Subject: Servo motor for our drive packages

We sell drives with matching motors to machine builders, who fit them to feed axes and small lifting axes. We need an AC servo motor to go with our cabinet drive, about 4,000 a year. We can pay about 650 euros each.

It must give 6.6 N m continuously at up to 3,000 rpm, and 19.8 N m in short peaks. On lifting axes it must hold a hanging load of 3.5 N m with a margin of 1.5 when the supply fails. Belt pulleys load the shaft end with 600 N radially at its middle. We want 20,000 hours at full speed under that load before anyone touches the bearings.

The motors stand in 40 °C air with coolant mist and fine chips, which have clogged the fans of earlier machines. The body must be IP65.

Our customers' machines are cut for the 115 mm frame: 95 j6 spigot, 3 mm high, and four 9 mm holes on a 130 mm circle, bolted from the motor's side. The shaft end is 19 k6 x 40 with a 6 mm key. Behind the mounting face there is 340 mm for the motor, not counting the cable plugs, and 125 mm from the shaft's axis to the top of any connector. One fitter lifts the motor into place, so please stay under 13 kg.

The drive has a 300 V DC link. It expects a speed voltage of 3 V per 1,000 rpm into 20 kilohms, and three logic signals 120 electrical degrees apart for switching the phases. It supplies 15 V of each polarity for these. It also has a 24 V, 1 A output that drops when the axis is disabled, and a 24 V stop input for an overheating contact.

Existing cable sets must fit: a size 20 MIL-C-5015 power receptacle with the nine-contact 20-18 insert, and a 12-contact M23 socket for the signals.

# The design

**What the axis asks of the motor**

At 6.6 N m and 3,000 rpm the motor delivers 6.6 x 314 = 2.1 kW, in warm air and without a fan. The 600 N at the middle of the shaft end acts 38.5 mm ahead of the front bearing's middle. With the bearings 222.5 mm apart, the front one carries 600 x 261 / 222.5 = 704 N and the rear one 104 N. The peak torque has to pass from the stator through the housing to the flange.

**Decisions**

1. **Permanent magnets on the rotor, windings outside.** An induction motor would also run on AC, but it makes much of its heat in the rotor. In a closed body without a fan, that heat leaves mainly across the air gap. With magnets on the rotor, the copper loss arises in the stator, next to the housing.

2. **Six poles.** The stack is 100 mm outside, 60 mm inside and 120 mm long, with a 7 mm yoke behind its 18 slots. At 0.7 T in the gap, half a pole's flux puts 0.7 x 14.1 / 7 = 1.4 T into the yoke. Four poles would put 2.1 T there. Bringing that back to 1.4 T takes a 10.6 mm yoke, and the missing 3.6 mm comes off an 11.8 mm deep slot.

3. **Winding for the 300 V link.** Nine coils of 27 turns give 81 turns a phase. With two phases carrying current, torque is 4 x 81 x 0.7 T x 0.12 m x 0.03 m x 0.9 (magnet cover), or about 0.7 N m per ampere. That means 9.5 A continuous, 28 A peak and 220 V at full speed. The stack is skewed by one slot pitch, 20 degrees, against cogging.

4. **Glued and banded magnets.** Six rows of four samarium-cobalt magnets, 3 mm thick, sit on a 52 mm laminated core. Each 19 g magnet pulls outward with 0.019 x 0.0275 x 314² = 52 N at full speed. Glue and a 0.3 mm glass band hold it, and 0.7 mm of running clearance remains. The band alone would see about 6 MPa, where glass tape bears hundreds.

5. **Stator shrunk in and also locked.** The stack has 0.1 mm of interference, which carries its heat into the housing. Aluminium outgrows steel by about 0.0012 mm per kelvin on 100 mm, so the grip is gone a little above 100 °C. Two dog-point screws therefore stand in pockets in the stack's rim. At peak torque each takes 19.8 / 0.049 / 2 = 200 N.

6. **A cross-shaped extruded housing.** A square body would cover the mounting bolts. A round one of 115 mm leaves 5.5 mm outside the 104 mm rear pilot, too little for an M6 screw. The cross clears a 13 mm bolt head by about 2 mm and has room for screw ports outside the seals. The price aim favours extrusion over a finned casting: one die forms the grooves and ports, and the length is sawn.

7. **Front bearing fixed, rear one floating.** A 6204 is clamped at the front, so the shaft end keeps its place. The 6203 at the rear is pushed forward by an 85 N wave washer and has 0.8 mm to its lip. At 80 K the housing outgrows the shaft by 222 x 12e-6 x 80 = 0.2 mm. The C45 shaft sees 600 x 38.5 = 23.1 N m at the front bearing, or 31 MPa in the 19.6 mm run-out groove there. The sharper 19 mm circlip groove sees 28 MPa; even a notch factor of 4 makes that 112 MPa, under C45's fatigue strength of about 250 MPa.

8. **Holding brake between stator and rear bearing.** A bought spring-applied unit of 6.5 N m closes when its 24 V drops and draws 15 W, or 0.6 A. Behind the rear bearing it would push the feedback 30 mm further out on the shaft's tail and bring its coil nearer the sensors.

9. **Brushless tachogenerator and three Hall sensors.** They give the drive its own signals. An encoder would need a converter to make the speed voltage, which works against the price. The sensors stand 40 degrees apart, which is 120 electrical degrees with three pole pairs. One six-pole ring magnet serves both, and three clamps let the carrier turn for timing.

10. **Power connector on the housing.** A cast elbow stands over a window in the housing, so phase and thermal leads never cross the joint to the rear shield. The brake's two leads end in a plug under the window.

11. **A seal at each joint.** Three O-rings of 1.5 mm cord are squeezed by 0.35 mm at the shields and cover. Three flat gaskets seal the connectors and a lip seal the shaft. The elbow's two gaskets, 1 mm thick, lie in 0.8 mm beds, so its screws clamp metal on metal, which carries the earth. Thread locker seals the six screw threads that run through to the outside.

**How the pieces are made at 4,000 a year**

- Housing: 6063-T6 extrusion, bored in one chucking so that the pilots and stator seat share an axis.
- Front and rear shields: A356 gravity die castings with drafted walls and 1 mm of stock on the turned faces. These dies cost less than pressure dies, and cast walls of 4 mm and more suit them.
- Feedback cover and elbow: A380 pressure die castings, because their walls go down to 3 and 2.5 mm.
- Laminations: M400-50A, 0.5 mm, from progressive dies; 960,000 stator sheets a year pay for the tool.
- Shaft: turned, milled and ground between centres.
- Brake hub, tacho hub, tacho carrier, balancing plates and band rings: turned from bar.
- Bearing retainer and rating plate: laser-cut.
- Gaskets: cut on steel-rule dies. Shipping caps: moulded in TPE.
- Feedback board: FR4, etched, then fitted with its parts. Coils: wound from enamelled wire.
- Bought: bearings, brake, magnets, insulation, seals, connectors, keys and screws.

**Assembly and service**

1. Weld the skewed stack, line, wind and wedge it, fit the thermal contact, lace and impregnate.
2. Heat the housing, lower the stator onto its shoulder and turn in the lock screws while it is hot.
3. Fix the front bearing in its shield and screw the shield to the housing.
4. Build and balance the rotor. Screw the brake into the rear shield, release it, slide its disc onto the hub in plain view and press on the rear bearing.
5. Guide the rotor in from the rear between its centre holes, against the magnets' pull. Fit circlip, shaft seal and rear screws.
6. Add wave washer, tachogenerator and board; set the timing and lock the clamps.
7. Plug in the leads, close the cover, connect brake and earth, and fit the elbow and receptacle. Add rating plate, drive key and shipping caps.

Four screws open the cover, and the signal leads have a loop that lets it be drawn off while plugged in. The front bearing's retainer sits inside, so changing that bearing means taking off the front shield.

**Check against the brief**

- 6.6 N m continuous at 40 °C: to be tested. The loss, estimated at 150 W, needs a heat run on a mounting plate.
- 19.8 N m peak: to be tested, above all near full speed, where 80 V of the link remain. The 28 A are within the receptacle's 41 A contacts.
- 300 V link: met, 220 V at 3,000 rpm plus about 12 V across the hot winding at 9.5 A.
- Hanging load: met, 6.5 / 1.5 = 4.3 N m against 3.5; the brake draws 0.6 A of the output's 1 A.
- 20,000 hours: bearing fatigue met, (12,700 / 704)³ million turns, or about 32,600 hours. Grease life isn't shown and stays to be tested; first work it out at the heat run's bearing temperature, and change the grease if it gives under 20,000 hours.
- Length: met, 304.8 of 340 mm to the end of the signal socket.
- Height over the axis: met, 111 of 125 mm.
- Mass: met, estimated at 11 kg, under 13.
- Flange, shaft end and both connectors: met, to the given sizes. Which contact carries what in your cable sets is still to be asked.
- Switching signals: spacing met. Speed voltage: to be tested, once the board has the circuit that forms it from the three phases, which isn't in the model yet.
- Overheating contact: met, opens at 145 °C.
- IP65: to be tested.
- Price: not costed; the 650 euros stay open until all pieces are priced. The extruded housing, gravity dies and feedback without an encoder serve it.

Weak spots I accept:

- The open screw ports have 1.5 mm of wall beside the thread, so the shield screws get only 5 N m. That clamps with about 4.2 kN each, where peak torque asks friction for 80 N.
- Two elbow screws lie under its neck and need a ball-ended driver, leaning out by 15 degrees.
- The signal socket's gasket has no metal stop, so its screws must be tightened evenly.

design.py (build123d, millimetres) builds the pieces and their assembly, and ends with product, the parts list, where each made piece names the folder of its shop programs. Its other words: bodies: what moves as one, the first standing still; joins: how the copies of a body hold; joints: a tree, each at 0 in the pose drawn; loose: taken away before the rest moves; cables: drawn only; order: each copy with the way it comes from, and how far; show: about six seconds of the product at work; in_place: wound, tied or threaded where it sits; carries: the load of its use; yearly: how many are made in a year; spec: the ratings, loads, sizes and flows of such a product; drives: what moves each axis; tolerances: datums, sizes and fits that matter, by piece. Part 1 of 3:

FILE: design.py
"""Permanent-magnet AC servo motor, 115 mm frame: 6.6 N m, 3000 rpm, with holding brake and brushless tachogenerator.

Round pieces are built about Z. A size named ..._AT is a distance behind the flange face.
"""
from math import acos, cos, radians, sin, tan

from build123d import *


# General
LEAD_IN, EDGE_BREAK, GLUE_LINE = 0.5, 0.3, 0.05
SLIP, PILOT_PLAY, COVER_PLAY = 0.04, 0.02, 0.1  # play of a hub, of a shield in the housing and of the cover, off the inner piece
PRESS, KEYED_PRESS, K_FIT = 0.04, 0.03, 0.01  # interference of a plain and of a keyed press fit, and what a k6 seat has over its size
K6_TO_18, K6_TO_30 = (0.001, 0.012), (0.002, 0.015)  # ISO 286 limits of k6, by diameter
SPIGOT_BAND, PILOT_BAND, STATOR_BAND = (-0.009, 0.013), (-0.035, 0), (-0.035, 0)  # ISO 286 limits of j6, h7 and M7, from 80 to 120
COAXIAL = 0.03  # zone of a bearing or stator seat about its pilot
CLEARANCE = {2: 2.2, 2.5: 2.9, 3: 3.4, 4: 4.5, 6: 6.6}
PITCH = {2.5: 0.45, 3: 0.5, 4: 0.7, 5: 0.8, 6: 1}
CAST_DRAFT, CAST_STOCK, CAST_FILLET = 2, 1, 1.5  # gravity die castings
DIE_DRAFT, CORE_DRAFT, DIE_STOCK = 1, 1.5, 0.5  # pressure die castings
SHEET = 0.5  # laminations

# Mounting face: IEC 60072 spigot 95 j6, four holes on a circle of 130
FRAME, FLANGE_T, FLANGE_CORNER = 115, 10, 14
AXIS_HEIGHT = FRAME / 2
SPIGOT_D, SPIGOT_H = 95, 3
MOUNT_CIRCLE, MOUNT_HOLE = 130, 9

# Front shield
RECESS_D, RECESS_AT = 85, 7.5
PAD_ARC, PAD_H = 30, 1
NOSE_D, NOSE_AT = 45, 2.5
RIBS, RIB_W, RIB_AT = 8, 4, 4
SEAL_D, SEAL_W, SEAL_STOP_D = 40, 7, 37
FRONT_WEB, FRONT_HUB_D = 4.5, 56
FRONT_BEARING = (20, 47, 14, 28.6)  # 6204: bore, outside, width, inner ring
FRONT_BEARING_AT = 11.5
RETAINER_AT = FRONT_BEARING_AT + FRONT_BEARING[2]
HUB_END_AT = RETAINER_AT - 0.15  # the outer ring stands proud, so that the retainer nips it
RETAINER_CIRCLE, RETAINER_ANGLE = 60, 22.5
RETAINER_D, RETAINER_BORE, RETAINER_T = 72, 41, 2
BOSS_D, SMALL_BOSS_D = 10, 8

# Pilots of shields and cover, each with an O-ring
FRONT_PILOT_D, REAR_PILOT_D, PILOT_L, PILOT_WALL = 98, 104, 5, 4
CORD, GLAND_W, GLAND_DEPTH, GLAND_LAND = 1.5, 2.1, 1.15, 1.3

# Housing
HOUSING_L = 200
REAR_AT = FLANGE_T + HOUSING_L
ARM_W, ARM_ROOT_R, FIN_R = 75, 8, 0.6
GROOVES, GROOVE_W, GROOVE_DEPTH = (21, 26.8), 3.4, 5  # from the middle of each face
PORT_X, PORT_Y, PORT_D = 51, 33, 5  # open screw ports, tapped M6
PORT_THREAD = 20
HEAD_BORE_D, HEAD_BORE_DEPTH = 11, 6.2
EXTRUDED_BORE, LEAD_BORE_D = 96, 102
WINDOW_AT, WINDOW_L, WINDOW_W, WINDOW_R = 192, 22, 20, 4.5
EARTH_AT, EARTH_SCREW = 176, (4, 8)  # under the elbow, ahead of the window
LUG_D, LUG_HOLE, LUG_T, LUG_L, LUG_H, LUG_BARREL = 8, 4.3, 0.8, 6.2, 10, 3.9  # DIN 46234
EDGE_GUARD_T, EDGE_GUARD_H = 0.5, 7.5
PLATE_AT, PLATE_L, PLATE_W, PLATE_T, PLATE_R = 60, 74, 38, 0.5, 1
RIVET_PITCH, RIVET_D, RIVET_L, RIVET_HEAD = 69, 2, 4, 3.7

# Rear shield and feedback cover
REAR_PLATE_T = 5
BARREL_D, SEAM_AT, END_AT = 111, 246, 283
RELIEF_X, RELIEF_Y, RELIEF_W, RELIEF_R = 29.5, 43, 14, 1.5
BACK_AT, BACK_WALL, REAR_HUB_D = SEAM_AT + PILOT_L, 6, 52
COVER_D, COVER_EDGE = 110, 2
COVER_END_WALL = 3.5
COVER_CIRCLE, COLUMN_D, COLUMN_CORED = 94, 8, 18
SHIELD_THREAD = (4, 9)  # size, depth
SOCKET_FLANGE, SOCKET_PITCH, SOCKET_FLANGE_T, SOCKET_HOLE = 26, 19.8, 2.5, 20  # M23 flange socket
SOCKET_D, SOCKET_L, SOCKET_TAIL, SOCKET_PAD, SOCKET_PAD_H = 23, 16, 8, 29, 2.5
SOCKET_THREAD, SOCKET_BOSS_D, SOCKET_BOSS_H = (2.5, 5.5), 6, 2.5
SEALING_WASHER = (4.2, 7.9, 1)  # DIN 7603
EARTH_WASHER = (4.3, 8, 0.5)  # DIN 6797, pressed flat

# Connector elbow; heights from the underside of its foot
ELBOW_AT = 187
GASKET_T, GASKET_GAP = 1, 0.8
FOOT, FOOT_T, FOOT_R, FOOT_PITCH = 40, 5.5, 3, 32
TOWER, TOWER_FACE, TOWER_H, TOWER_R, NOTCH_R, ROOF_R = 36, 24, 52, 2.2, 2.5, 2
ELBOW_WALL, THROAT, ELBOW_STOCK = 2.5, 30, 0.8
FOOT_THREAD, MOUTH_THREAD = (3, 5.5), (3, 6.2)  # size, depth
MOUTH_H, MOUTH, MOUTH_FROM, MOUTH_TO = 33.5, 40, 20, 29
# Both gaskets lie in beds, so that the screws clamp bare metal on bare metal
FOOT_BED, MOUTH_BED, MOUTH_BED_R, BED_PLAY, FOOT_GASKET, MOUTH_GASKET_BORE = 26, 36, 3.5, 0.5, 38, 31
# Power receptacle: MIL-C-5015 shell size 20, thread 1 1/4-18
RECEPTACLE_FLANGE, RECEPTACLE_FLANGE_T, RECEPTACLE_PITCH = 38.1, 2.7, 29.4
RECEPTACLE_D, RECEPTACLE_L = 31.75, 19
RECEPTACLE_BARREL, RECEPTACLE_TAIL, CONTACT_R = 28.6, 12, 7.5
PHASE_PIN, PILOT_PIN = 2.4, 1.6  # insert 20-18: three contacts of size 12, six of size 16

# Shipping caps
SHAFT_CAP_D, SHAFT_CAP_L, SHAFT_CAP_R, SHAFT_CAP_CROWN, SHAFT_CAP_AT = 22, 40, 5.5, 3.5, -2
PLUG_CAP_D, PLUG_CAP_L, PLUG_CAP_R = 34, 25, 3.5
CAP_GRIP = 0.3

# Stator
POLES, SLOTS, COIL_SPAN = 6, 18, 3
SLOT_PITCH = 360 / SLOTS
STATOR_D, STATOR_BORE, STACK_AT, STACK_L = 100, 60, 54, 120
STACK_END = STACK_AT + STACK_L
SHEETS = round(STACK_L / SHEET)
SKEW, FIRST_SLOT = SLOT_PITCH, 50  # the first slot's angle at the rear of the stack
SHRINK = 0.1  # tight up to about 110 C; the lock screws carry the peak torque without it, 200 N each
# Each sheet has one lock notch. Packs are stacked half a turn apart, which closes the notches to pockets for the screws' dog points
PACK_L, LOCK_PACKS, LOCK_NOTCH_W, LOCK_NOTCH_DEPTH, PUNCH_R = 5, (1, 3), 4.3, 1.5, 0.3
LOCK_SCREW, LOCK_DOG = (6, 8), (4, 1.7)  # diameter, length
LOCKS_AT = [STACK_AT + (pack + 0.5) * PACK_L for pack in LOCK_PACKS]
LOCKS_MIDDLE, LOCK_FLOOR_R = sum(LOCKS_AT) / len(LOCKS_AT), STATOR_D / 2 - LOCK_NOTCH_DEPTH
LOCK_NOTCH_ANGLE = 180 - FIRST_SLOT + SKEW * (STACK_END - LOCKS_MIDDLE) / STACK_L
# The screws lie under the rating plate and follow the skew: distance behind the flange face, height over the axis
LOCKS = [(at, STATOR_D / 2 * sin(radians(SKEW * (LOCKS_MIDDLE - at) / STACK_L))) for at in LOCKS_AT]
SLOT, SLOT_MOUTH = (31.2, 43, 5.4, 2), 2.2  # a slot: from, to, width of the teeth, radius at its floor
WELD_SEAMS, WELD_NOTCH_D = 6, 2.4
# Cuffs and the wedge's legs, which lap the liner, each give 3.5 of creepage from copper to iron
LINER_T, LINER_CUFF, LINER_PLAY, WEDGE_T, WEDGE_LEG, WEDGE_LEG_T = 0.25, 3.5, 0.04, 1.1, 3.5, 0.3
CUFF_TWIST = SKEW * LINER_CUFF / STACK_L
END_TURN = (45.2, 35, 5.2, 8, 21)  # radius where it starts and ends, width, heights of its underside and top
END_TURN_BEYOND = 6  # degrees past its slots
PAPER_FLOOR, PAPER_WALL = (9, 51), (28, 72)  # degrees from a coil's head between which phase paper lies under it and outside it
BORE_LINER_L = 26
LACING_RADII, LACING_W, LACING_T = (34.1, 46), 1.5, 0.4
THERMAL_SIZE, THERMAL_SLEEVE_L, THERMAL_NECK_T = (7.4, 10.8, 4), 6, 2.4  # over its sleeve, which runs on along the leads
THERMAL_R, THERMAL_ANGLE = 40.5, FIRST_SLOT

# Rotor
CORE_D, CORE_BORE = 52, 25
LIGHTENING_D, LIGHTENING_CIRCLE = 6, 36
CORE_KEY_W, CORE_KEY_DEPTH, PUNCHED_PLAY = 5, 1.4, 0.1
MAGNET_T, MAGNET_ARC, MAGNETS_IN_ROW = 3, 54, 4
MAGNET_PITCH, MAGNET_GAP = STACK_L / MAGNETS_IN_ROW, 0.2  # glue fills the gaps, which take up the tolerance of magnets and stack
MAGNET_L = MAGNET_PITCH - MAGNET_GAP
MAGNET_D = CORE_D + 2 * MAGNET_T
BAND_T = 0.3
BALANCE_T, BALANCE_L, BALANCE_RIM_D, BALANCE_HOLLOW_D, BALANCE_LAND = 3, 9, 57, 49, 2.5
BAND_STEP, BAND_END = (1, 2.8), 5.8  # where the band steps down and ends, from the magnets
RING_L, RING_WALL, RING_LIP, RING_BORE = 6, 0.8, 1, 52

# Brake
BRAKE_D, BRAKE_BORE, BRAKE_SEAT_AT = 80, 42, 233
BRAKE_BODY, ARMATURE_T, DISC_T, BRAKE_PLATE_T, BRAKE_GAP = 18.5, 4.2, 4, 3, 0.1
BRAKE_CIRCLE, BRAKE_ANGLE, DISC_D = 72, 30, 64
BRAKE_HUB_AF, BRAKE_HUB_AT, BRAKE_HUB_L = 32, 200, 16
BRAKE_PILOT_D, BRAKE_PILOT_L, DISC_LEAD_IN = BRAKE_D + SLIP, 4, 0.8
BRAKE_DUCT_R, BRAKE_DUCT_T, BRAKE_OUTLET_AT, BRAKE_OUTLET_L = 40.6, 3.4, 228, 6
BRAKE_SOCKET_AT, BRAKE_SOCKET, BRAKE_PLUG = 199.5, (5.6, 9, 9), (4, 7, 16)  # along the shaft, across, high
BRAKE_PLUG_R, BRAKE_PLUG_KEY, BRAKE_PLUG_PITCH = 42.5, 2, 3

# Rear bearing and tachogenerator
REAR_BEARING = (17, 40, 12, 24.4)  # 6203
REAR_BEARING_AT, REAR_FLOAT, REAR_LIP_D = 235, 0.8, 36
WAVE_AT, WAVE_GAP, WAVE_W, WAVE_T, WAVE_BITE = REAR_BEARING_AT + REAR_BEARING[2], 1.5, 3, 0.5, 0.15
CARRIER_D, CARRIER_L, CARRIER_FLANGE_D, CARRIER_FLANGE_T, CARRIER_BORE, CARRIER_ROOM_D = 78, 13, 84, 2, 34, 63
TACHO_D, TACHO_BORE, TACHO_AT, TACHO_L = 66, 36, 257.5, 6
TACHO_END = TACHO_AT + TACHO_L
TACHO_SHEETS = round(TACHO_L / SHEET)
TACHO_SLOT, TACHO_MOUTH, TACHO_FIRST_SLOT = (19, 28, 3, 2.5), 1.6, -50  # the teeth also carry the flux of the magnet's overhang
TACHO_COIL_FROM, TACHO_END_TURN = 21.4, (28.2, 22.6, 2.7, 1.4, 4)
TACHO_COAT = 0.1  # epoxy on the stack's slots and ends, between the wire and the punched edges
TACHO_HUB_D, TACHO_HUB_AT, TACHO_HUB_L, TACHO_COLLAR_D, TACHO_COLLAR_T = 26, 252, 18, 30, 2.5
TACHO_SEAT_L, TACHO_RECESS_D = 13, 17  # the tail screw is sunk in the hub
TACHO_PIN, TACHO_PIN_R, TACHO_NOTCH_W, TACHO_NOTCH_R = (2, 8), 31.7, 2.1, 31.5  # a dowel clocks the stack to the board's screws
TACHO_MAGNET_D, TACHO_MAGNET_L = 35, 15
# The Hall switches face the magnet's overhang in free air, behind the stack: about 110 mT, where 15 switch them
HALL_SIZE, HALL_PITCH, HALL_R, HALL_AT, HALL_ANGLES = (1.5, 4, 3), 1.27, 19.3, TACHO_END + 3.5, (50, 90, 130)
CLAMP_D, CLAMP_H, CLAMP_HEEL, CLAMP_CIRCLE, CLAMP_ANGLE = 10, 5, 2.5, 89, 90
SPACER_D, SPACER_L = 6, 7  # the headers' pins end 1.7 short of the tachogenerator's coils
BOARD_AT = BACK_AT + CARRIER_L + SPACER_L
BOARD_D, BOARD_T, BOARD_CIRCLE, BOARD_HOLE, BOARD_ANGLE = 82, 1.6, 72, 3.2, 60
HEADER_PITCH, HEADER_BACK, HEADER_FRONT, HEADER_H, PLUG_FRONT = 2, 1.35, 6.25, 4.8, 8.3  # JST PH, side entry; from its pins
HEADER_WALL, HEADER_PIN, HEADER_PIN_L, HEADER_HOLE = 0.6, 0.5, 3.4, 0.75
SIGNAL_WAYS, SIGNAL_HEADER_X, TACHO_WAYS, TACHO_HEADER_X = 8, -27, 4, 33.5

# Shaft: DIN 748 end 19 k6 x 40
SHAFT_D, SHAFT_L = 19, 40
COLLAR_D, SPAN_D, BRAKE_SEAT_D, TAIL_D = 28, 24, 22, 12
TAIL_WASHER_AT = TACHO_HUB_AT + TACHO_SEAT_L
TAIL_END = TAIL_WASHER_AT - 0.5
NOSE_THREAD, TAIL_THREAD = (6, 16), (5, 12)  # DIN 332 centre holes: size, depth
TAIL_WASHER = (5.3, 15, 2)
CIRCLIP_T, CIRCLIP_GROOVE, CIRCLIP_DEPTH = 1.2, 1.3, 0.5  # DIN 471
# DIN 6885 keys: width, length, depth in the shaft, seat diameter, middle
DRIVE_KEY = (6, 32, 3.5, SHAFT_D, -SHAFT_L / 2)
BRAKE_KEY = (6, 14, 3.5, BRAKE_SEAT_D, BRAKE_HUB_AT + BRAKE_HUB_L / 2)
TACHO_KEY = (4, 10, 2.5, TAIL_D, (TACHO_HUB_AT + TAIL_END) / 2)
KEY_ANGLE = -30
RELIEF_GROOVE_W, RELIEF_GROOVE_DEPTH = 2, 0.2  # run-out for the grinding wheel

ON_FLOOR = (Align.CENTER, Align.CENTER, Align.MIN)
HANGING = (Align.CENTER, Align.CENTER, Align.MAX)


def polar(radius, angle):
    return radius * cos(radians(angle)), radius * sin(radians(angle))


def lean(depth, angle=CAST_DRAFT):
    """What a drafted wall gains over its depth."""
    return depth * tan(radians(angle))


def outline(corners, plane=Plane.XY):
    """A sketch through corners (u, v), or (u, v, radius) where one is rounded."""
    points = [c[:2] for c in corners]
    if sum(a[0] * b[1] - a[1] * b[0] for a, b in zip(points, points[1:] + points[:1])) < 0:
        points.reverse()
    with BuildSketch(plane) as sketch:
        Polygon(*points, align=None)
        for u, v, radius in (c for c in corners if len(c) == 3):
            fillet(sketch.vertices().sort_by_distance((u, v, 0))[0], radius)
    return sketch.sketch


def half_section(corners):
    """The sketch (radius, z) that a round piece is revolved from."""
    return outline(corners, Plane.XZ)


def ring_section(bore, outside, width, at=0):
    return half_section([(bore / 2, at), (outside / 2, at), (outside / 2, at + width), (bore / 2, at + width)])


def tap_drill_depth(size, depth):
    return depth + 3 * PITCH[size]


def tapped_hole(size, depth):
    """A blind tapped hole that runs down from the origin: thread, tap drill and drill point."""
    core, drilled = (size - PITCH[size]) / 2, tap_drill_depth(size, depth)
    with BuildPart() as hole:
        revolve(half_section([(0, 0), (size / 2, 0), (size / 2, -depth), (core, -depth), (core, -drilled),
                              (0, -drilled - lean(core, 20))]), Axis.Z)
    return hole.part


def pilot_profile(diameter, root, tip, play=PILOT_PLAY):
    """A pilot from its shoulder to its tip, with the O-ring gland and the lead-in."""
    r, way = (diameter - play) / 2, 1 if tip > root else -1
    near, far = root + way * GLAND_LAND, root + way * (GLAND_LAND + GLAND_W)
    floor = diameter / 2 - GLAND_DEPTH
    return [(r, root), (r, near), (floor, near), (floor, far), (r, far), (r, tip - way * LEAD_IN), (r - LEAD_IN, tip)]


def cross_corners(across, arm, tip_radius, root_radius):
    """The twelve corners of a cross."""
    a, b = across / 2, arm / 2
    quarter = [(a, -b, tip_radius), (a, b, tip_radius), (b, b, root_radius)]
    return [(x * c - y * s, x * s + y * c, r) for c, s in ((1, 0), (0, 1), (-1, 0), (0, -1)) for x, y, r in quarter]


# ---------------------------------------------------------------- Frame

def front_shield_casting():
    """The front shield as it leaves the die, which parts at the back of the flange."""
    s, f = CAST_STOCK, CAST_FILLET
    web_back, parting, pilot_end = RECESS_AT + FRONT_WEB, FLANGE_T + s, FLANGE_T + PILOT_L + s
    pilot_in, seat, throat = FRONT_PILOT_D / 2 - PILOT_WALL, FRONT_BEARING[1] / 2 - s, SEAL_STOP_D / 2 - s
    hub_h, recess_h, rim = HUB_END_AT + s - web_back, RECESS_AT + SPIGOT_H + s, FRONT_PILOT_D / 2 + PILOT_WALL
    with BuildPart() as casting:
        with BuildSketch(Plane.XY.offset(parting)):
            RectangleRounded(FRAME, FRAME, FLANGE_CORNER)
        extrude(amount=-(FLANGE_T + 2 * s), taper=DIE_DRAFT)
        Cylinder(SPIGOT_D / 2 - s, 4 * FLANGE_T, mode=Mode.SUBTRACT)
        # Spigot, web, pilot and bearing hub
        revolve(half_section([
            (throat, NOSE_AT - s), (NOSE_D / 2, NOSE_AT - s), (NOSE_D / 2 + lean(RECESS_AT), RECESS_AT, f),
            (RECESS_D / 2 - lean(recess_h), RECESS_AT, f), (RECESS_D / 2, -SPIGOT_H - s), (SPIGOT_D / 2 + s, -SPIGOT_H - s),
            (SPIGOT_D / 2 + s + lean(SPIGOT_H), -s, f), (rim, -s), (rim, parting), (FRONT_PILOT_D / 2 + s + lean(PILOT_L), parting, f),
            (FRONT_PILOT_D / 2 + s, pilot_end),
            (pilot_in, pilot_end), (pilot_in - lean(PILOT_L), web_back, f), (FRONT_HUB_D / 2 + lean(hub_h), web_back, f),
            (FRONT_HUB_D / 2, HUB_END_AT + s), (seat, HUB_END_AT + s), (seat - lean(hub_h), FRONT_BEARING_AT + s, f),
            (throat - lean(FLANGE_T), FRONT_BEARING_AT + s)]), Axis.Z)
        # Ribs from the hub to the spigot
        with BuildPart(mode=Mode.PRIVATE) as rib:
            foot = RIB_W / 2 + lean(RECESS_AT - RIB_AT, 8)
            flank = [(RIB_W / 2, RIB_AT, 1), (foot, RECESS_AT + 0.05, f), (foot + f, RECESS_AT + 0.05), (foot + f, RECESS_AT + s)]
            extrude(outline([(-u, *rest) for u, *rest in flank[::-1]] + flank, Plane.YZ.offset(NOSE_D / 2 - s)),
                    amount=(RECESS_D - NOSE_D) / 2 + 2 * s)
        with PolarLocations(0, RIBS):
            add(rib.part)
        # Ejector pads inside the spigot
        with BuildPart(mode=Mode.PRIVATE) as pad:
            face = RECESS_D / 2 - PAD_H
            revolve(half_section([(face, -SPIGOT_H - s), (pilot_in, -SPIGOT_H - s), (pilot_in, RECESS_AT + s),
                                  (face - lean(recess_h, 5), RECESS_AT + s)]), Axis.Z, PAD_ARC)
        with PolarLocations(0, 4, -PAD_ARC / 2):
            add(pad.part)
        # Bosses for the retainer's screws
        with Locations((0, 0, web_back)), PolarLocations(RETAINER_CIRCLE / 2, 4, RETAINER_ANGLE):
            Cone(BOSS_D / 2 + lean(hub_h), BOSS_D / 2, hub_h, align=ON_FLOOR)
    return casting.part


# What the lathe leaves of the front shield: (radius, z)
SPIGOT_PROFILE = [(SPIGOT_D / 2 - LEAD_IN, -SPIGOT_H), (SPIGOT_D / 2, LEAD_IN - SPIGOT_H), (SPIGOT_D / 2, 0)]
SEAL_SEAT_PROFILE = [(SEAL_D / 2 + LEAD_IN, NOSE_AT), (SEAL_D / 2, NOSE_AT + 2 * LEAD_IN), (SEAL_D / 2, NOSE_AT + SEAL_W),
                     (SEAL_STOP_D / 2, NOSE_AT + SEAL_W)]
FRONT_SEAT_PROFILE = [(FRONT_BEARING[1] / 2 + LEAD_IN, HUB_END_AT), (FRONT_BEARING[1] / 2, HUB_END_AT - LEAD_IN),
                      (FRONT_BEARING[1] / 2, FRONT_BEARING_AT), (SEAL_STOP_D / 2, FRONT_BEARING_AT)]
FRONT_PILOT_PROFILE = pilot_profile(FRONT_PILOT_D, FLANGE_T, FLANGE_T + PILOT_L)


def make_front_shield():
    before, behind, between = -2 * SPIGOT_H, RETAINER_AT + 3, RECESS_D / 2 - 3
    with BuildPart() as shield:
        add(front_shield_casting())
        revolve(half_section([
            (0, before), (FRAME, before), (FRAME, 0), *SPIGOT_PROFILE[::-1], (between, -SPIGOT_H), (between, NOSE_AT),
            *SEAL_SEAT_PROFILE, *FRONT_SEAT_PROFILE[::-1], (between, HUB_END_AT), (between, FLANGE_T + PILOT_L),
            *FRONT_PILOT_PROFILE[::-1], (FRAME, FLANGE_T), (FRAME, behind), (0, behind)]), Axis.Z, mode=Mode.SUBTRACT)
        with PolarLocations(MOUNT_CIRCLE / 2, 4, 45):
            Hole(MOUNT_HOLE / 2)
        with GridLocations(2 * PORT_X, 2 * PORT_Y, 2, 2):
            Hole(CLEARANCE[6] / 2)
            Cylinder(HEAD_BORE_D / 2, HEAD_BORE_DEPTH, align=ON_FLOOR, mode=Mode.SUBTRACT)
        with PolarLocations(RETAINER_CIRCLE / 2, 4, RETAINER_ANGLE):
            Hole(4 / 2)
    return shield.part


def housing_section(bore):
    """The extruded profile: a cross whose four faces each have four cooling grooves and two screw ports."""
    with BuildSketch() as one_face:
        with Locations([(FRAME / 2, side * y) for y in GROOVES for side in (1, -1)]):
            SlotOverall(2 * GROOVE_DEPTH, GROOVE_W)
        with Locations((PORT_X, PORT_Y), (PORT_X, -PORT_Y)):
            Circle(PORT_D / 2)
            Rectangle(FRAME / 2 - PORT_X + 1, GROOVE_W, align=(Align.MIN, Align.CENTER))
    with BuildSketch() as section:
        add(outline(cross_corners(FRAME, ARM_W, FIN_R, ARM_ROOT_R)))
        with PolarLocations(0, 4):
            add(one_face.sketch, mode=Mode.SUBTRACT)
        tips = [v for v in section.vertices()
                if max(abs(v.X), abs(v.Y)) > FRAME / 2 - 0.01 and min(abs(v.X), abs(v.Y)) < PORT_Y + GROOVE_W]
        fillet(tips, FIN_R)
        Circle(bore / 2, mode=Mode.SUBTRACT)
    return section.sketch


# The housing's bore from the rear: pilot, room for the leads, stator seat with its shoulder, front pilot
HOUSING_BORE_PROFILE = [
    (REAR_PILOT_D / 2 + LEAD_IN, REAR_AT), (REAR_PILOT_D / 2, REAR_AT - 2 * LEAD_IN), (REAR_PILOT_D / 2, REAR_AT - PILOT_L - 0.2),
    (LEAD_BORE_D / 2, REAR_AT - PILOT_L - 0.2), (LEAD_BORE_D / 2, STACK_END + 3), (STATOR_D / 2, STACK_END + 1),
    (STATOR_D / 2, STACK_AT), (FRONT_PILOT_D / 2, STACK_AT), (FRONT_PILOT_D / 2, FLANGE_T + 2 * LEAD_IN),
    (FRONT_PILOT_D / 2 + LEAD_IN, FLANGE_T)]


def make_housing():
    top = Plane((0, FRAME / 2, 0), x_dir=(0, 0, 1), z_dir=(0, 1, 0))
    side = Plane((-FRAME / 2, 0, PLATE_AT), x_dir=(0, 0, 1), z_dir=(-1, 0, 0))
    with BuildPart() as housing:
        extrude(Plane.XY.offset(FLANGE_T) * housing_section(EXTRUDED_BORE), amount=HOUSING_L)
        revolve(half_section([(0, REAR_AT), *HOUSING_BORE_PROFILE, (0, FLANGE_T)]), Axis.Z, mode=Mode.SUBTRACT)
        with Locations((0, 0, FLANGE_T), (0, 0, REAR_AT - PORT_THREAD)), GridLocations(2 * PORT_X, 2 * PORT_Y, 2, 2):
            Cylinder(6 / 2, PORT_THREAD, align=ON_FLOOR, mode=Mode.SUBTRACT)
        with BuildSketch(top), Locations((WINDOW_AT, 0)):
            RectangleRounded(WINDOW_L, WINDOW_W, WINDOW_R)
        extrude(amount=-FRAME / 4, mode=Mode.SUBTRACT)
        with Locations(top), Locations((ELBOW_AT, 0)), GridLocations(FOOT_PITCH, FOOT_PITCH, 2, 2):
            add(tapped_hole(*FOOT_THREAD), mode=Mode.SUBTRACT)
        with Locations(side), GridLocations(RIVET_PITCH, 0, 2, 1):
            Cylinder(RIVET_D / 2, RIVET_L, align=HANGING, mode=Mode.SUBTRACT)
        # Threads for the stator's lock screws and for the earth screw
        with Locations(side), Locations([(at - PLATE_AT, height) for at, height in LOCKS]):
            Cylinder(LOCK_SCREW[0] / 2, FRAME / 4, align=HANGING, mode=Mode.SUBTRACT)
        with Locations(top), Locations((EARTH_AT, 0)):
            Cylinder(EARTH_SCREW[0] / 2, FRAME / 4, align=HANGING, mode=Mode.SUBTRACT)
    return housing.part


def rear_shield_casting():
    """The rear shield as it leaves the die, which parts at the front of the plate."""
    s, f = CAST_STOCK, CAST_FILLET
    mouth, floor = REAR_AT - PILOT_L - s, BACK_AT - BACK_WALL
    inside, pilot, seat = REAR_PILOT_D / 2 - PILOT_WALL, REAR_PILOT_D / 2 + s, REAR_BEARING[1] / 2 - s
    hub_h = floor - BRAKE_SEAT_AT + s
    with BuildPart() as casting:
        # Pilot, barrel, back wall and bearing hub
        revolve(half_section([
            (inside, mouth), (pilot, mouth), (pilot + lean(PILOT_L), REAR_AT - s, f), (BARREL_D / 2, REAR_AT - s),
            (COVER_D / 2, SEAM_AT + s), (pilot + lean(PILOT_L), SEAM_AT + s, f), (pilot, BACK_AT + s),
            (seat, BACK_AT + s), (seat - lean(hub_h), REAR_BEARING_AT + s), (REAR_LIP_D / 2 - s - 0.2, REAR_BEARING_AT),
            (REAR_LIP_D / 2 - s, floor - hub_h), (REAR_HUB_D / 2, floor - hub_h),
            (REAR_HUB_D / 2 + lean(hub_h), floor, 2 * f), (inside - lean(floor - mouth), floor, 2 * f)]), Axis.Z)
        # Reliefs in line with the upper and lower screw ports
        with BuildSketch(Plane.XY.offset(BACK_AT + s)), GridLocations(2 * RELIEF_X + RELIEF_W, 2 * RELIEF_Y + RELIEF_W, 2, 2):
            RectangleRounded(RELIEF_W, RELIEF_W, RELIEF_R)
        extrude(amount=REAR_AT - BACK_AT - s, taper=DIE_DRAFT, mode=Mode.SUBTRACT)
        # Plate with the housing's outline
        with BuildPart():
            extrude(outline(cross_corners(FRAME, ARM_W, f, ARM_ROOT_R), Plane.XY.offset(REAR_AT - s)),
                    amount=REAR_PLATE_T + s, taper=DIE_DRAFT)
            with Locations((0, 0, REAR_AT)):
                Hole(inside + s)
        # Ribs and bosses for the brake, bosses for the cover
        with BuildSketch(Plane.XY.offset(floor + s)), PolarLocations(BRAKE_CIRCLE / 2 + s, 3, BRAKE_ANGLE):
            Rectangle(inside - REAR_HUB_D / 2 + 3 * s, RIB_W + s)
        extrude(amount=-(hub_h - s), taper=CAST_DRAFT)
        with Locations((0, 0, floor)):
            with PolarLocations(BRAKE_CIRCLE / 2, 3, BRAKE_ANGLE):
                Cone(SMALL_BOSS_D / 2, SMALL_BOSS_D / 2 + lean(hub_h), hub_h, align=HANGING)
            with PolarLocations(COVER_CIRCLE / 2, 4, 45):
                Cone(BOSS_D / 2, BOSS_D / 2 + lean(hub_h), hub_h - 3 * s, align=HANGING)
        # Lugs on the ribs, which centre the brake
        lug_at, lug_from = BRAKE_SEAT_AT - BRAKE_PILOT_L, BRAKE_D / 2 - s
        with BuildSketch(Plane.XY.offset(lug_at)), PolarLocations(lug_from, 3, BRAKE_ANGLE):
            RectangleRounded(inside + s - lug_from, RIB_W + s, f, align=(Align.MIN, Align.CENTER))
        extrude(amount=floor + s - lug_at, taper=-CAST_DRAFT)
    return casting.part


REAR_PILOT_PROFILE = pilot_profile(REAR_PILOT_D, REAR_AT, REAR_AT - PILOT_L)
COVER_PILOT_PROFILE = pilot_profile(REAR_PILOT_D, SEAM_AT, BACK_AT, COVER_PLAY)
BRAKE_PILOT_PROFILE = [(BRAKE_PILOT_D / 2 + LEAD_IN, BRAKE_SEAT_AT - BRAKE_PILOT_L),
                       (BRAKE_PILOT_D / 2, BRAKE_SEAT_AT - BRAKE_PILOT_L + 2 * LEAD_IN), (BRAKE_PILOT_D / 2, BRAKE_SEAT_AT)]
REAR_SEAT_PROFILE = [(REAR_LIP_D / 2, BRAKE_SEAT_AT), (REAR_LIP_D / 2, REAR_BEARING_AT - REAR_FLOAT),
                     (REAR_BEARING[1] / 2, REAR_BEARING_AT - REAR_FLOAT), (REAR_BEARING[1] / 2, BACK_AT - LEAD_IN),
                     (REAR_BEARING[1] / 2 + LEAD_IN, BACK_AT)]


def make_rear_shield():
    mouth, before, behind = REAR_AT - PILOT_L, REAR_AT - 2 * PILOT_L, BACK_AT + 3
    with BuildPart() as shield:
        add(rear_shield_casting())
        revolve(half_section([
            (0, before), (FRAME, before), (FRAME, REAR_AT), *REAR_PILOT_PROFILE, (BRAKE_PILOT_PROFILE[0][0], mouth), *BRAKE_PILOT_PROFILE,
            *REAR_SEAT_PROFILE, *COVER_PILOT_PROFILE[::-1], (FRAME, SEAM_AT), (FRAME, behind), (0, behind)]),
            Axis.Z, mode=Mode.SUBTRACT)
        with Locations((0, 0, REAR_AT)), GridLocations(2 * PORT_X, 2 * PORT_Y, 2, 2):
            Cylinder(CLEARANCE[6] / 2, REAR_PLATE_T, align=ON_FLOOR, mode=Mode.SUBTRACT)
        with Locations((0, 0, BRAKE_SEAT_AT)), PolarLocations(BRAKE_CIRCLE / 2, 3, BRAKE_ANGLE):
            add(tapped_hole(*SHIELD_THREAD), rotation=(180, 0, 0), mode=Mode.SUBTRACT)
        with Locations((0, 0, BACK_AT)):
            with PolarLocations(COVER_CIRCLE / 2, 4, 45):
                add(tapped_hole(*SHIELD_THREAD), mode=Mode.SUBTRACT)
            with PolarLocations(CLAMP_CIRCLE / 2, 3, CLAMP_ANGLE):
                Cylinder(3 / 2, BACK_WALL + 2, align=HANGING, mode=Mode.SUBTRACT)
    return shield.part


def feedback_cover_casting():
    """The cover as it leaves the die, which parts at its mouth."""
    mouth, floor, inside = SEAM_AT - DIE_STOCK, END_AT - COVER_END_WALL, REAR_PILOT_D / 2 - DIE_STOCK
    pad_top = END_AT + SOCKET_PAD_H + DIE_STOCK
    with BuildPart() as casting:
        revolve(half_section([
            (inside, mouth), (COVER_D / 2, mouth), (COVER_D / 2 - lean(END_AT - mouth, DIE_DRAFT), END_AT, COVER_EDGE),
            (0, END_AT), (0, floor), (inside - lean(floor - mouth, 1.5), floor, CAST_FILLET)]), Axis.Z)
        # Columns along the wall, which carry the screws' load to the rear shield
        with BuildSketch(mode=Mode.PRIVATE) as column:
            Circle(COLUMN_D / 2)
            Rectangle((REAR_PILOT_D - COVER_CIRCLE) / 2, COLUMN_D, align=(Align.MIN, Align.CENTER))
        with BuildSketch(Plane.XY.offset(BACK_AT - DIE_STOCK)), PolarLocations(COVER_CIRCLE / 2, 4, 45):
            add(column.sketch)
        extrude(amount=floor - BACK_AT + 2 * DIE_STOCK, taper=-CORE_DRAFT)
        with Locations((0, 0, BACK_AT - DIE_STOCK)), PolarLocations(COVER_CIRCLE / 2, 4, 45):
            Cone(CLEARANCE[4] / 2 + lean(COLUMN_CORED, DIE_DRAFT), CLEARANCE[4] / 2 - 0.2, COLUMN_CORED, align=ON_FLOOR, mode=Mode.SUBTRACT)
        # Bosses, pad and cored hole for the feedback socket
        with Locations((0, 0, floor)), GridLocations(SOCKET_PITCH, SOCKET_PITCH, 2, 2):
            Cone(SOCKET_BOSS_D / 2, SOCKET_BOSS_D / 2 + lean(SOCKET_BOSS_H, 4), SOCKET_BOSS_H, align=HANGING)
        with BuildSketch(Plane.XY.offset(END_AT)):
            RectangleRounded(SOCKET_PAD, SOCKET_PAD, FOOT_R)
        extrude(amount=pad_top - END_AT, taper=10)
        fillet(casting.edges(Select.LAST).group_by(Axis.Z)[0], 1)
        with Locations((0, 0, floor)):
            Cone(SOCKET_HOLE / 2 + lean(pad_top - floor, 4), SOCKET_HOLE / 2, pad_top - floor, align=ON_FLOOR, mode=Mode.SUBTRACT)
    return casting.part


COVER_BORE_PROFILE = [(REAR_PILOT_D / 2 + LEAD_IN, SEAM_AT), (REAR_PILOT_D / 2, SEAM_AT + 2 * LEAD_IN),
                      (REAR_PILOT_D / 2, BACK_AT), ((COVER_CIRCLE - COLUMN_D) / 2 - 1, BACK_AT)]


def make_feedback_cover():
    with BuildPart() as cover:
        add(feedback_cover_casting())
        split(bisect_by=Plane.XY.offset(SEAM_AT), keep=Keep.TOP)
        split(bisect_by=Plane.XY.offset(END_AT + SOCKET_PAD_H), keep=Keep.BOTTOM)
        revolve(half_section([(0, SEAM_AT), *COVER_BORE_PROFILE, (0, COVER_BORE_PROFILE[-1][1])]), Axis.Z, mode=Mode.SUBTRACT)
        with Locations((0, 0, END_AT)), PolarLocations(COVER_CIRCLE / 2, 4, 45):
            Hole(CLEARANCE[4] / 2)
        with Locations((0, 0, END_AT + SOCKET_PAD_H)), GridLocations(SOCKET_PITCH, SOCKET_PITCH, 2, 2):
            add(tapped_hole(*SOCKET_THREAD), mode=Mode.SUBTRACT)
    return cover.part


def elbow_upright_core():
    """The room that the lower slide leaves in the elbow's tower."""
    long, short, high = TOWER - 2 * ELBOW_WALL, TOWER_FACE - 2 * ELBOW_WALL, TOWER_H - ELBOW_WALL + ELBOW_STOCK
    with BuildPart() as core:
        for x, length, width, height in ((0, short, long, high), (-long / 4, long / 2, short, high),
                                         (long / 4, long / 2, short, MOUTH_H - THROAT / 4)):
            with BuildPart() as arm:
                with BuildSketch(Plane.XY.offset(-ELBOW_STOCK)), Locations((x, 0)):
                    RectangleRounded(length, width, NOTCH_R)
                extrude(amount=height, taper=CORE_DRAFT)
                fillet(arm.edges().group_by(Axis.Z)[-1], 1)
    return core.part


def elbow_level_core():
    """The throat that the rear slide leaves behind the receptacle."""
    with BuildPart() as core:
        with BuildSketch(Plane.YZ.offset(MOUTH_TO + ELBOW_STOCK)) as throat:
            with Locations((0, MOUTH_H)):
                Circle(THROAT / 2)
                Rectangle(THROAT, THROAT / 2, align=(Align.CENTER, Align.MIN))
            fillet(throat.vertices().group_by(Axis.Y)[-1], THROAT / 3)
        extrude(amount=-(MOUTH_TO - TOWER_FACE / 2 + 2 * ELBOW_WALL + TOWER_R), taper=CORE_DRAFT)
    return core.part


def foot_bed():
    """The gasket's bed: a cross that leaves a pad round each screw."""
    with BuildSketch() as bed:
        Rectangle(2 * FOOT, FOOT_BED)
        Rectangle(FOOT_BED, 2 * FOOT)
    return bed.sketch


def connector_elbow_casting():
    """The elbow as cast: X toward its mouth, Z up. The die parts on its plane of symmetry, so one half is drawn."""
    a, b, r, s = TOWER / 2, TOWER_FACE / 2, TOWER_R, ELBOW_STOCK
    draft = lean(b, DIE_DRAFT)
    with BuildPart() as under_neck:
        extrude(outline([(a + draft, 0), (a, b, r), (b + draft, b, NOTCH_R), (b, a, r), (0, a), (0, a + r), (MOUTH_TO, a + r),
                         (MOUTH_TO, 0)]), amount=MOUTH_H)
        with Locations((0, 0, MOUTH_H)):
            Cylinder(a, 4 * MOUTH_TO, rotation=(0, -90, 0), mode=Mode.SUBTRACT)
    with BuildPart() as foot:
        extrude(outline([(-FOOT / 2, -s), (FOOT / 2, -s), (FOOT / 2, FOOT_T + draft), (-FOOT / 2, FOOT_T + draft)], Plane.XZ),
                amount=-FOOT / 2, taper=DIE_DRAFT)
        fillet(foot.faces().sort_by(Axis.Y)[-1].edges().filter_by(Axis.Z), FOOT_R)
    with BuildPart() as mouth:
        low, high = MOUTH_H - MOUTH / 2, MOUTH_H + MOUTH / 2
        extrude(outline([(MOUTH_FROM, low), (MOUTH_TO + s, low), (MOUTH_TO + s, high), (MOUTH_FROM, high)], Plane.XZ),
                amount=-MOUTH / 2, taper=DIE_DRAFT)
        fillet(mouth.faces().sort_by(Axis.Y)[-1].edges().filter_by(Axis.X), FOOT_R)
    with BuildPart() as casting:
        # Tower, notched at its corners for the foot's screws
        extrude(outline([(-a - draft, 0), (-a, b, r), (-b - draft, b, NOTCH_R), (-b, a, r), (MOUTH_FROM + 1, a), (MOUTH_FROM + 1, 0)]),
                amount=TOWER_H + 1)
        split(bisect_by=Plane((0, 0, TOWER_H), z_dir=(0, lean(1, DIE_DRAFT), 1)), keep=Keep.BOTTOM)
        roof = casting.faces().sort_by(Axis.Z)[-1]
        fillet([e for e in roof.edges() if e.center().Y > 1 and e.center().X < MOUTH_FROM], ROOF_R)
        add(under_neck.part, mode=Mode.SUBTRACT)
        add(foot.part)
        add(mouth.part)
        mirror(about=Plane.XZ)
        extrude(foot_bed(), amount=-s, mode=Mode.SUBTRACT)
        add(elbow_upright_core(), mode=Mode.SUBTRACT)
        add(elbow_level_core(), mode=Mode.SUBTRACT)
    return casting.part


def make_connector_elbow():
    with BuildPart() as elbow:
        add(connector_elbow_casting())
        split(bisect_by=Plane.XY, keep=Keep.TOP)
        split(bisect_by=Plane.YZ.offset(MOUTH_TO), keep=Keep.BOTTOM)
        extrude(foot_bed(), amount=GASKET_GAP, mode=Mode.SUBTRACT)
        with BuildSketch(Plane.YZ.offset(MOUTH_TO)), Locations((0, MOUTH_H)):
            RectangleRounded(MOUTH_BED, MOUTH_BED, MOUTH_BED_R)
        extrude(amount=-GASKET_GAP, mode=Mode.SUBTRACT)
        with Locations((0, 0, FOOT_T)), GridLocations(FOOT_PITCH, FOOT_PITCH, 2, 2):
            Cylinder(CLEARANCE[3] / 2, 2 * FOOT_T, mode=Mode.SUBTRACT)
        with Locations(Plane.YZ.offset(MOUTH_TO)), Locations((0, MOUTH_H)), GridLocations(RECEPTACLE_PITCH, RECEPTACLE_PITCH, 2, 2):
            add(tapped_hole(*MOUTH_THREAD), mode=Mode.SUBTRACT)
    return elbow.part


def make_rating_plate():
    with BuildPart() as plate:
        with BuildSketch():
            RectangleRounded(PLATE_L, PLATE_W, PLATE_R)
            with GridLocations(RIVET_PITCH, 0, 2, 1):
                Circle(CLEARANCE[2] / 2, mode=Mode.SUBTRACT)
        extrude(amount=PLATE_T)
    return plate.part


def cap_section(outside, bore, length, edge, crown=0):
    """A push-on cap with its mouth on z = 0."""
    wall = (outside - bore) / 2
    return half_section([(bore / 2 + 0.3, 0), (outside / 2, 0), (outside / 2, length, edge), (2, length + crown), (0, length + crown),
                         (0, length + crown - wall), (bore / 2, length - wall + crown / 10, edge - wall), (bore / 2, 2 * LEAD_IN)])


def make_shaft_cap():
    width, length, depth, _, middle = DRIVE_KEY
    bore, wall = SHAFT_D - CAP_GRIP, (SHAFT_CAP_D - SHAFT_D) / 2
    top, reach = SHAFT_D / 2 - depth + width + 0.2, SHAFT_CAP_AT - middle + length / 2 + 0.2
    with BuildPart() as cap:
        revolve(cap_section(SHAFT_CAP_D, bore, SHAFT_CAP_L, SHAFT_CAP_R, SHAFT_CAP_CROWN), Axis.Z)
        # Channel over the key
        with BuildSketch():
            RectangleRounded(top + wall, width + 0.4 + 2 * wall, wall + 0.2, align=(Align.MIN, Align.CENTER))
            Circle(bore / 2 + wall / 2, mode=Mode.SUBTRACT)
        extrude(amount=reach + wall)
        Box(top, width + 0.4, reach, align=(Align.MIN, Align.CENTER, Align.MIN), mode=Mode.SUBTRACT)
    return cap.part


def make_connector_cap():
    with BuildPart() as cap:
        revolve(cap_section(PLUG_CAP_D, RECEPTACLE_D - CAP_GRIP, PLUG_CAP_L, PLUG_CAP_R), Axis.Z)
    return cap.part


def make_foot_gasket():
    """A cross-shaped frame between the pads of the elbow's foot."""
    with BuildPart() as gasket:
        with BuildSketch():
            add(outline(cross_corners(FOOT_GASKET, FOOT_BED - BED_PLAY, FOOT_R, BED_PLAY)))
            for angle in (0, 90):
                RectangleRounded(2 * (WINDOW_AT - ELBOW_AT) + WINDOW_L, WINDOW_W, WINDOW_R, rotation=angle, mode=Mode.SUBTRACT)
        extrude(amount=GASKET_T)
    return gasket.part


def make_edge_guard():
    """A strip that lines the housing's window, between the leads and the metal."""
    with BuildPart() as guard:
        with BuildSketch():
            for inset, mode in ((GLUE_LINE, Mode.ADD), (GLUE_LINE + EDGE_GUARD_T, Mode.SUBTRACT)):
                RectangleRounded(WINDOW_L - 2 * inset, WINDOW_W - 2 * inset, WINDOW_R - inset, mode=mode)
        extrude(amount=-EDGE_GUARD_H)
    return guard.part


def make_receptacle_gasket():
    """A square flange gasket in the bed round the elbow's throat."""
    with BuildPart() as gasket:
        with BuildSketch():
            RectangleRounded(MOUTH_BED - BED_PLAY, MOUTH_BED - BED_PLAY, FOOT_R)
            Circle(MOUTH_GASKET_BORE / 2, mode=Mode.SUBTRACT)
            with GridLocations(RECEPTACLE_PITCH, RECEPTACLE_PITCH, 2, 2):
                Circle(CLEARANCE[MOUTH_THREAD[0]] / 2, mode=Mode.SUBTRACT)
        extrude(amount=GASKET_T)
    return gasket.part


def make_socket_gasket():
    """A square flange gasket."""
    with BuildPart() as gasket:
        with BuildSketch():
            RectangleRounded(SOCKET_FLANGE, SOCKET_FLANGE, FOOT_R)
            Circle(SOCKET_HOLE / 2, mode=Mode.SUBTRACT)
            with GridLocations(SOCKET_PITCH, SOCKET_PITCH, 2, 2):
                Circle(CLEARANCE[SOCKET_THREAD[0]] / 2, mode=Mode.SUBTRACT)
        extrude(amount=GASKET_T)
    return gasket.part


# ---------------------------------------------------------------- Stator

def slot_corners(slot, inset=0, start=None):
    """A slot on the X axis between parallel-sided teeth; inset shrinks its flanks and floor."""
    near, far, tooth, radius = slot
    near, far, half = start or near, far - inset, radians(SLOT_PITCH / 2)
    y_near, y_far = (x * tan(half) - (tooth / 2 + inset) / cos(half) for x in (near, far))
    return [(near, -y_near), (far, -y_far, radius - inset), (far, y_far, radius - inset), (near, y_near)]


def slotted_ring(outside, bore, slot, mouth):
    with BuildSketch() as ring:
        Circle(outside / 2)
        Circle(bore / 2, mode=Mode.SUBTRACT)
        with PolarLocations(0, SLOTS):
            add(outline(slot_corners(slot)), mode=Mode.SUBTRACT)
        with PolarLocations(bore / 2, SLOTS):
            Rectangle(2 * mouth, mouth, mode=Mode.SUBTRACT)
    return ring.sketch


def notch_corners(floor, width):
    """A notch on the X axis, from the radius of its floor out through a sheet's rim."""
    return [(floor, -width / 2, PUNCH_R), (floor + width, -width / 2), (floor + width, width / 2), (floor, width / 2, PUNCH_R)]


def make_stator_lamination():
    with BuildPart() as sheet:
        with BuildSketch():
            add(slotted_ring(STATOR_D + SHRINK, STATOR_BORE, SLOT, SLOT_MOUTH))
            with PolarLocations(STATOR_D / 2, WELD_SEAMS, SLOT_PITCH / 2):
                Circle(WELD_NOTCH_D / 2, mode=Mode.SUBTRACT)
            add(outline(notch_corners(LOCK_FLOOR_R, LOCK_NOTCH_W)), rotation=LOCK_NOTCH_ANGLE, mode=Mode.SUBTRACT)
        extrude(amount=SHEET)
    return sheet.part


def skewed(z):
    """Where a slot lies at z behind the stack's rear face."""
    return Pos(0, 0, z) * Rot(0, 0, SKEW * z / STACK_L)


def along_slot(section):
    """The section at four places along a skewed slot, from cuff to cuff."""
    return [skewed(LINER_CUFF - (STACK_L + 2 * LINER_CUFF) * k / 3) * section for k in range(4)]


def make_slot_liner():
    with BuildSketch() as fold:
        add(outline(slot_corners(SLOT, LINER_PLAY, SLOT[0] + LINER_PLAY)))
        add(outline(slot_corners(SLOT, LINER_PLAY + LINER_T)), mode=Mode.SUBTRACT)
    with BuildPart() as liner:
        loft(along_slot(fold.sketch))
    return liner.part


def slot_trough(inset, near, far):
    """The part of a slot between two radii, its flanks set in."""
    (x0, y0), (x1, y1) = (slot_corners(SLOT, inset, x)[-1] for x in (near, far))
    return outline([(x0, -y0), (x1, -y1), (x1, y1), (x0, y0)])


def make_slot_wedge():
    """A channel that closes the slot, with its legs inside the liner's."""
    inset, near = 2 * LINER_PLAY + LINER_T, SLOT[0] + LINER_PLAY
    with BuildSketch() as channel:
        add(slot_trough(inset, near, near + WEDGE_LEG))
        add(slot_trough(inset + WEDGE_LEG_T, near + WEDGE_T, SLOT[1]), mode=Mode.SUBTRACT)
    with BuildPart() as wedge:
        loft(along_slot(channel.sketch))
    return wedge.part


def end_turn_edge(sizes, side):
    """Three points on an end turn's outer (1) or inner (-1) edge."""
    outer, inner, width = sizes[:3]
    span = COIL_SPAN * SLOT_PITCH
    path = [(outer, -END_TURN_BEYOND), ((outer + inner) / 2, span / 2), (inner, span + END_TURN_BEYOND)]
    return [polar(r + side * width / 2, a) for r, a in path]

def end_turn(side, cuff, sizes):
    """One end of a basket coil over the stack's face: it rises into the outer layer, crosses two slots and comes down from the inner."""
    outer, inner, width, low, high = sizes
    span, beyond = COIL_SPAN * SLOT_PITCH, END_TURN_BEYOND
    with BuildPart() as turn:
        with BuildSketch(Plane.XY.offset(low)):
            with BuildLine():
                outside = ThreePointArc(end_turn_edge(sizes, 1))
                inside = ThreePointArc(end_turn_edge(sizes, -1))
                Line(outside @ 0, inside @ 0)
                Line(outside @ 1, inside @ 1)
            make_face()
        extrude(amount=high - low, dir=(0, 0, 1))
        fillet(turn.edges().group_by(Axis.Z)[-1].filter_by(GeomType.LINE), 0.6 * (high - low))
        for angle in (0, span):
            r = outer + (inner - outer) * (angle + beyond) / (span + 2 * beyond)
            a, b = 0.3 * width, 0.08 * r
            neck = outline([(r - a, -b), (r + a, -b, a / 2), (r + a, b, a / 2), (r - a, b)])
            loft([Pos(0, 0, cuff) * Rot(0, 0, angle) * side, Pos(0, 0, low) * Rot(0, 0, angle) * neck], ruled=True)
    return turn.part


def make_coil():
    inset = 2 * LINER_PLAY + LINER_T
    near, half = slot_corners(SLOT, inset + 1.5 * WEDGE_LEG_T, SLOT[0] + WEDGE_T + 2 * LINER_PLAY)[-1]  # between the wedge's legs
    side = outline([(near, -half), *slot_corners(SLOT, inset)[1:3], (near, half)])
    turn = end_turn(side, LINER_CUFF, END_TURN)
    with BuildPart() as coil:
        for angle in (0, COIL_SPAN * SLOT_PITCH):
            loft(along_slot(Rot(0, 0, angle) * side))
        add(Rot(0, 0, CUFF_TWIST) * turn)
        mirror(Rot(0, 0, -SKEW - CUFF_TWIST) * turn, about=Plane.XY.offset(-STACK_L / 2))
    return coil.part


def make_rear_phase_paper():
    """Folded under an end turn and up its outer side, it parts the coil from those of the other two phases."""
    outside, inside = (Edge.make_three_point_arc(*end_turn_edge(END_TURN, side)) for side in (1, -1))
    low, high, fold = END_TURN[3] - LINER_PLAY - LINER_T, END_TURN[4], outside.radius + LINER_PLAY
    with BuildPart() as paper:
        for angles, centre, radius, height in ((PAPER_FLOOR, inside.arc_center, inside.radius, LINER_T),
                                               (PAPER_WALL, outside.arc_center, fold, high - low)):
            with BuildSketch(Plane.XY.offset(low)):
                with Locations(outside.arc_center):
                    Circle(fold + LINER_T)
                with Locations(centre):
                    Circle(radius, mode=Mode.SUBTRACT)
                add(outline([(0, 0), *(polar(STATOR_D, angle) for angle in angles)]), mode=Mode.INTERSECT)
            extrude(amount=height)
    return paper.part


def make_front_phase_paper():
    with BuildPart() as paper:
        mirror(make_rear_phase_paper(), about=Plane.XY)
    return paper.part


def make_bore_liner():
    """A strip that lines the housing's bore round the front end turns."""
    outside = FRONT_PILOT_D - 2 * GLUE_LINE
    return make_ring(outside - 2 * LINER_T, outside, BORE_LINER_L)


def make_lacing():
    (inner, outer), low, high = LACING_RADII, END_TURN[3] - LINER_PLAY - LINER_T, END_TURN[4]
    with BuildPart() as stitch:
        with BuildSketch(Plane.XZ), Locations(((inner + outer) / 2, (low + high) / 2)):
            RectangleRounded(outer - inner + 2 * LACING_T, high - low + 2 * LACING_T, LACING_T)
            Rectangle(outer - inner, high - low, mode=Mode.SUBTRACT)
        extrude(amount=LACING_W / 2, both=True)
    with BuildPart() as lacing:
        revolve(ring_section(2 * (inner + LACING_T), 2 * (inner + LACING_T + LACING_W), LACING_T, high), Axis.Z)
        with PolarLocations(0, SLOTS, SLOT_PITCH / 2):
            add(stitch.part)
    return lacing.part


def make_thermal_contact():
    """The cut-out in its double insulating sleeve, which is shrunk onto the leads toward +Y."""
    width, length, height = THERMAL_SIZE
    with BuildPart() as contact:
        Box(*THERMAL_SIZE, align=ON_FLOOR)
        fillet(contact.edges().filter_by(Axis.Y), 1.2)
        with BuildSketch(Plane.XZ.offset(-length / 2)), Locations((0, height / 2)):
            SlotOverall(width - 1, THERMAL_NECK_T)
        extrude(amount=-THERMAL_SLEEVE_L)
    return contact.part


# ---------------------------------------------------------------- Rotor

# The shaft's steps from the drive end: diameter, where the step ends, whether it is ground
SHAFT_STEPS = [(SHAFT_D + K_FIT, 0, True), (FRONT_BEARING[0] + K_FIT, RETAINER_AT, True), (COLLAR_D, STACK_AT - BALANCE_T, False),
               (CORE_BORE + PRESS, STACK_END + BALANCE_T + 1, True), (SPAN_D, BRAKE_HUB_AT, False),
               (BRAKE_SEAT_D + KEYED_PRESS, BRAKE_HUB_AT + BRAKE_HUB_L + CIRCLIP_GROOVE / 2, True),
               (BRAKE_SEAT_D - SLIP, REAR_BEARING_AT, False), (REAR_BEARING[0] + K_FIT, TACHO_HUB_AT, True), (TAIL_D - SLIP, TAIL_END, False)]
# Grooves: diameter at the floor, front edge, width
SHAFT_RELIEFS = [(d - 2 * RELIEF_GROOVE_DEPTH, at, RELIEF_GROOVE_W) for d, at in (
    (SHAFT_D, -RELIEF_GROOVE_W), (FRONT_BEARING[0], RETAINER_AT - RELIEF_GROOVE_W), (BRAKE_SEAT_D, BRAKE_HUB_AT),
    (REAR_BEARING[0], REAR_BEARING_AT))]
CIRCLIP_GROOVES = [(d - 2 * CIRCLIP_DEPTH, at, CIRCLIP_GROOVE) for d, at in (
    (FRONT_BEARING[0], FRONT_BEARING_AT - CIRCLIP_GROOVE), (BRAKE_SEAT_D, BRAKE_HUB_AT + BRAKE_HUB_L))]
CORE_KEYWAY = (STACK_AT - CORE_KEY_W / 2, BRAKE_HUB_AT + CORE_KEY_W / 2)


def shaft_profile(grinding_stock=0):
    """The shaft's outline from the drive end to the tail, with a lead-in on each step."""
    corners, start, sizes = [], -SHAFT_L, [0, *(step[0] for step in SHAFT_STEPS), 0]
    for k, (d, end, ground) in enumerate(SHAFT_STEPS):
        r = d / 2 + grinding_stock * ground
        front, rear = (min(LEAD_IN * (2 if k == 0 else 1), 0.15 * round(max(d - other, 0))) for other in (sizes[k], sizes[k + 2]))
        corners += [(d / 2 - front, start), (r, start + front + r - d / 2)] if front else [(r, start)]
        rear = rear or max(d - sizes[k + 2], 0) / 2
        corners += [(r, end - rear - r + d / 2), (d / 2 - rear, end)] if rear else [(r, end)]
        start = end
    return list(dict.fromkeys((round(r, 3), round(z, 3)) for r, z in corners))


def make_shaft():
    with BuildPart() as shaft:
        revolve(half_section([(0, -SHAFT_L), *shaft_profile(), (0, TAIL_END)]), Axis.Z)
        for floor, at, width in SHAFT_RELIEFS + CIRCLIP_GROOVES:
            revolve(ring_section(floor, COLLAR_D, width, at), Axis.Z, mode=Mode.SUBTRACT)
        for width, length, depth, seat, middle in (DRIVE_KEY, BRAKE_KEY, TACHO_KEY):
            with BuildSketch(Plane.YZ.offset(seat / 2 - depth)), Locations((0, middle)):
                SlotOverall(length, width, rotation=90)
            extrude(amount=2 * depth, mode=Mode.SUBTRACT)
        with BuildSketch(Plane.YZ.offset(CORE_BORE / 2 - CORE_KEY_DEPTH)), Locations((0, sum(CORE_KEYWAY) / 2)):
            SlotOverall(CORE_KEYWAY[1] - CORE_KEYWAY[0], CORE_KEY_W, rotation=90)
        extrude(amount=2 * CORE_KEY_DEPTH, mode=Mode.SUBTRACT)
        for end, (size, depth) in ((Location((0, 0, -SHAFT_L), (180, 0, 0)), NOSE_THREAD), (Location((0, 0, TAIL_END)), TAIL_THREAD)):
            mouth = size / 2 + LEAD_IN
            with Locations(end):
                add(tapped_hole(size, depth), mode=Mode.SUBTRACT)
                Cone(0, mouth, lean(mouth, 60), align=HANGING, mode=Mode.SUBTRACT)
    return shaft.part


def make_rotor_lamination():
    with BuildPart() as sheet:
        with BuildSketch():
            Circle(CORE_D / 2)
            Circle((CORE_BORE + PUNCHED_PLAY) / 2, mode=Mode.SUBTRACT)
            with Locations((CORE_BORE / 2, 0)):
                Rectangle(2 * (CORE_KEY_DEPTH - PUNCHED_PLAY), CORE_KEY_W - PUNCHED_PLAY)
            with PolarLocations(LIGHTENING_CIRCLE / 2, POLES, 180 / POLES):
                Circle(LIGHTENING_D / 2, mode=Mode.SUBTRACT)
        extrude(amount=SHEET)
    return sheet.part


def make_magnet():
    with BuildPart() as magnet:
        revolve(Rot(0, 0, -MAGNET_ARC / 2) * ring_section(CORE_D + 2 * GLUE_LINE, MAGNET_D, MAGNET_L), Axis.Z, MAGNET_ARC)
    return magnet.part


# From the face that lies on the core: a rim level with the magnets, the bed for the band's edge, the land for the ring
BAND_BED_R = BALANCE_RIM_D / 2 - BAND_T
BALANCE_RIM_PROFILE = [(MAGNET_D / 2, 0), (MAGNET_D / 2, BAND_STEP[0]), (BAND_BED_R, BAND_STEP[1]),
                       (BAND_BED_R, BAND_END), ((BALANCE_RIM_D + PRESS) / 2, BALANCE_L - BALANCE_LAND),
                       ((BALANCE_RIM_D + PRESS) / 2, BALANCE_L - LEAD_IN), (BALANCE_RIM_D / 2 - LEAD_IN, BALANCE_L)]
BALANCE_BORE_PROFILE = [(BALANCE_HOLLOW_D / 2, BALANCE_L), (BALANCE_HOLLOW_D / 2, BALANCE_T),
                        (CORE_BORE / 2 + EDGE_BREAK, BALANCE_T), (CORE_BORE / 2, BALANCE_T - EDGE_BREAK),
                        (CORE_BORE / 2, EDGE_BREAK), (CORE_BORE / 2 + EDGE_BREAK, 0)]


def make_balancing_plate():
    with BuildPart() as plate:
        revolve(half_section(BALANCE_RIM_PROFILE + BALANCE_BORE_PROFILE), Axis.Z)
    return plate.part
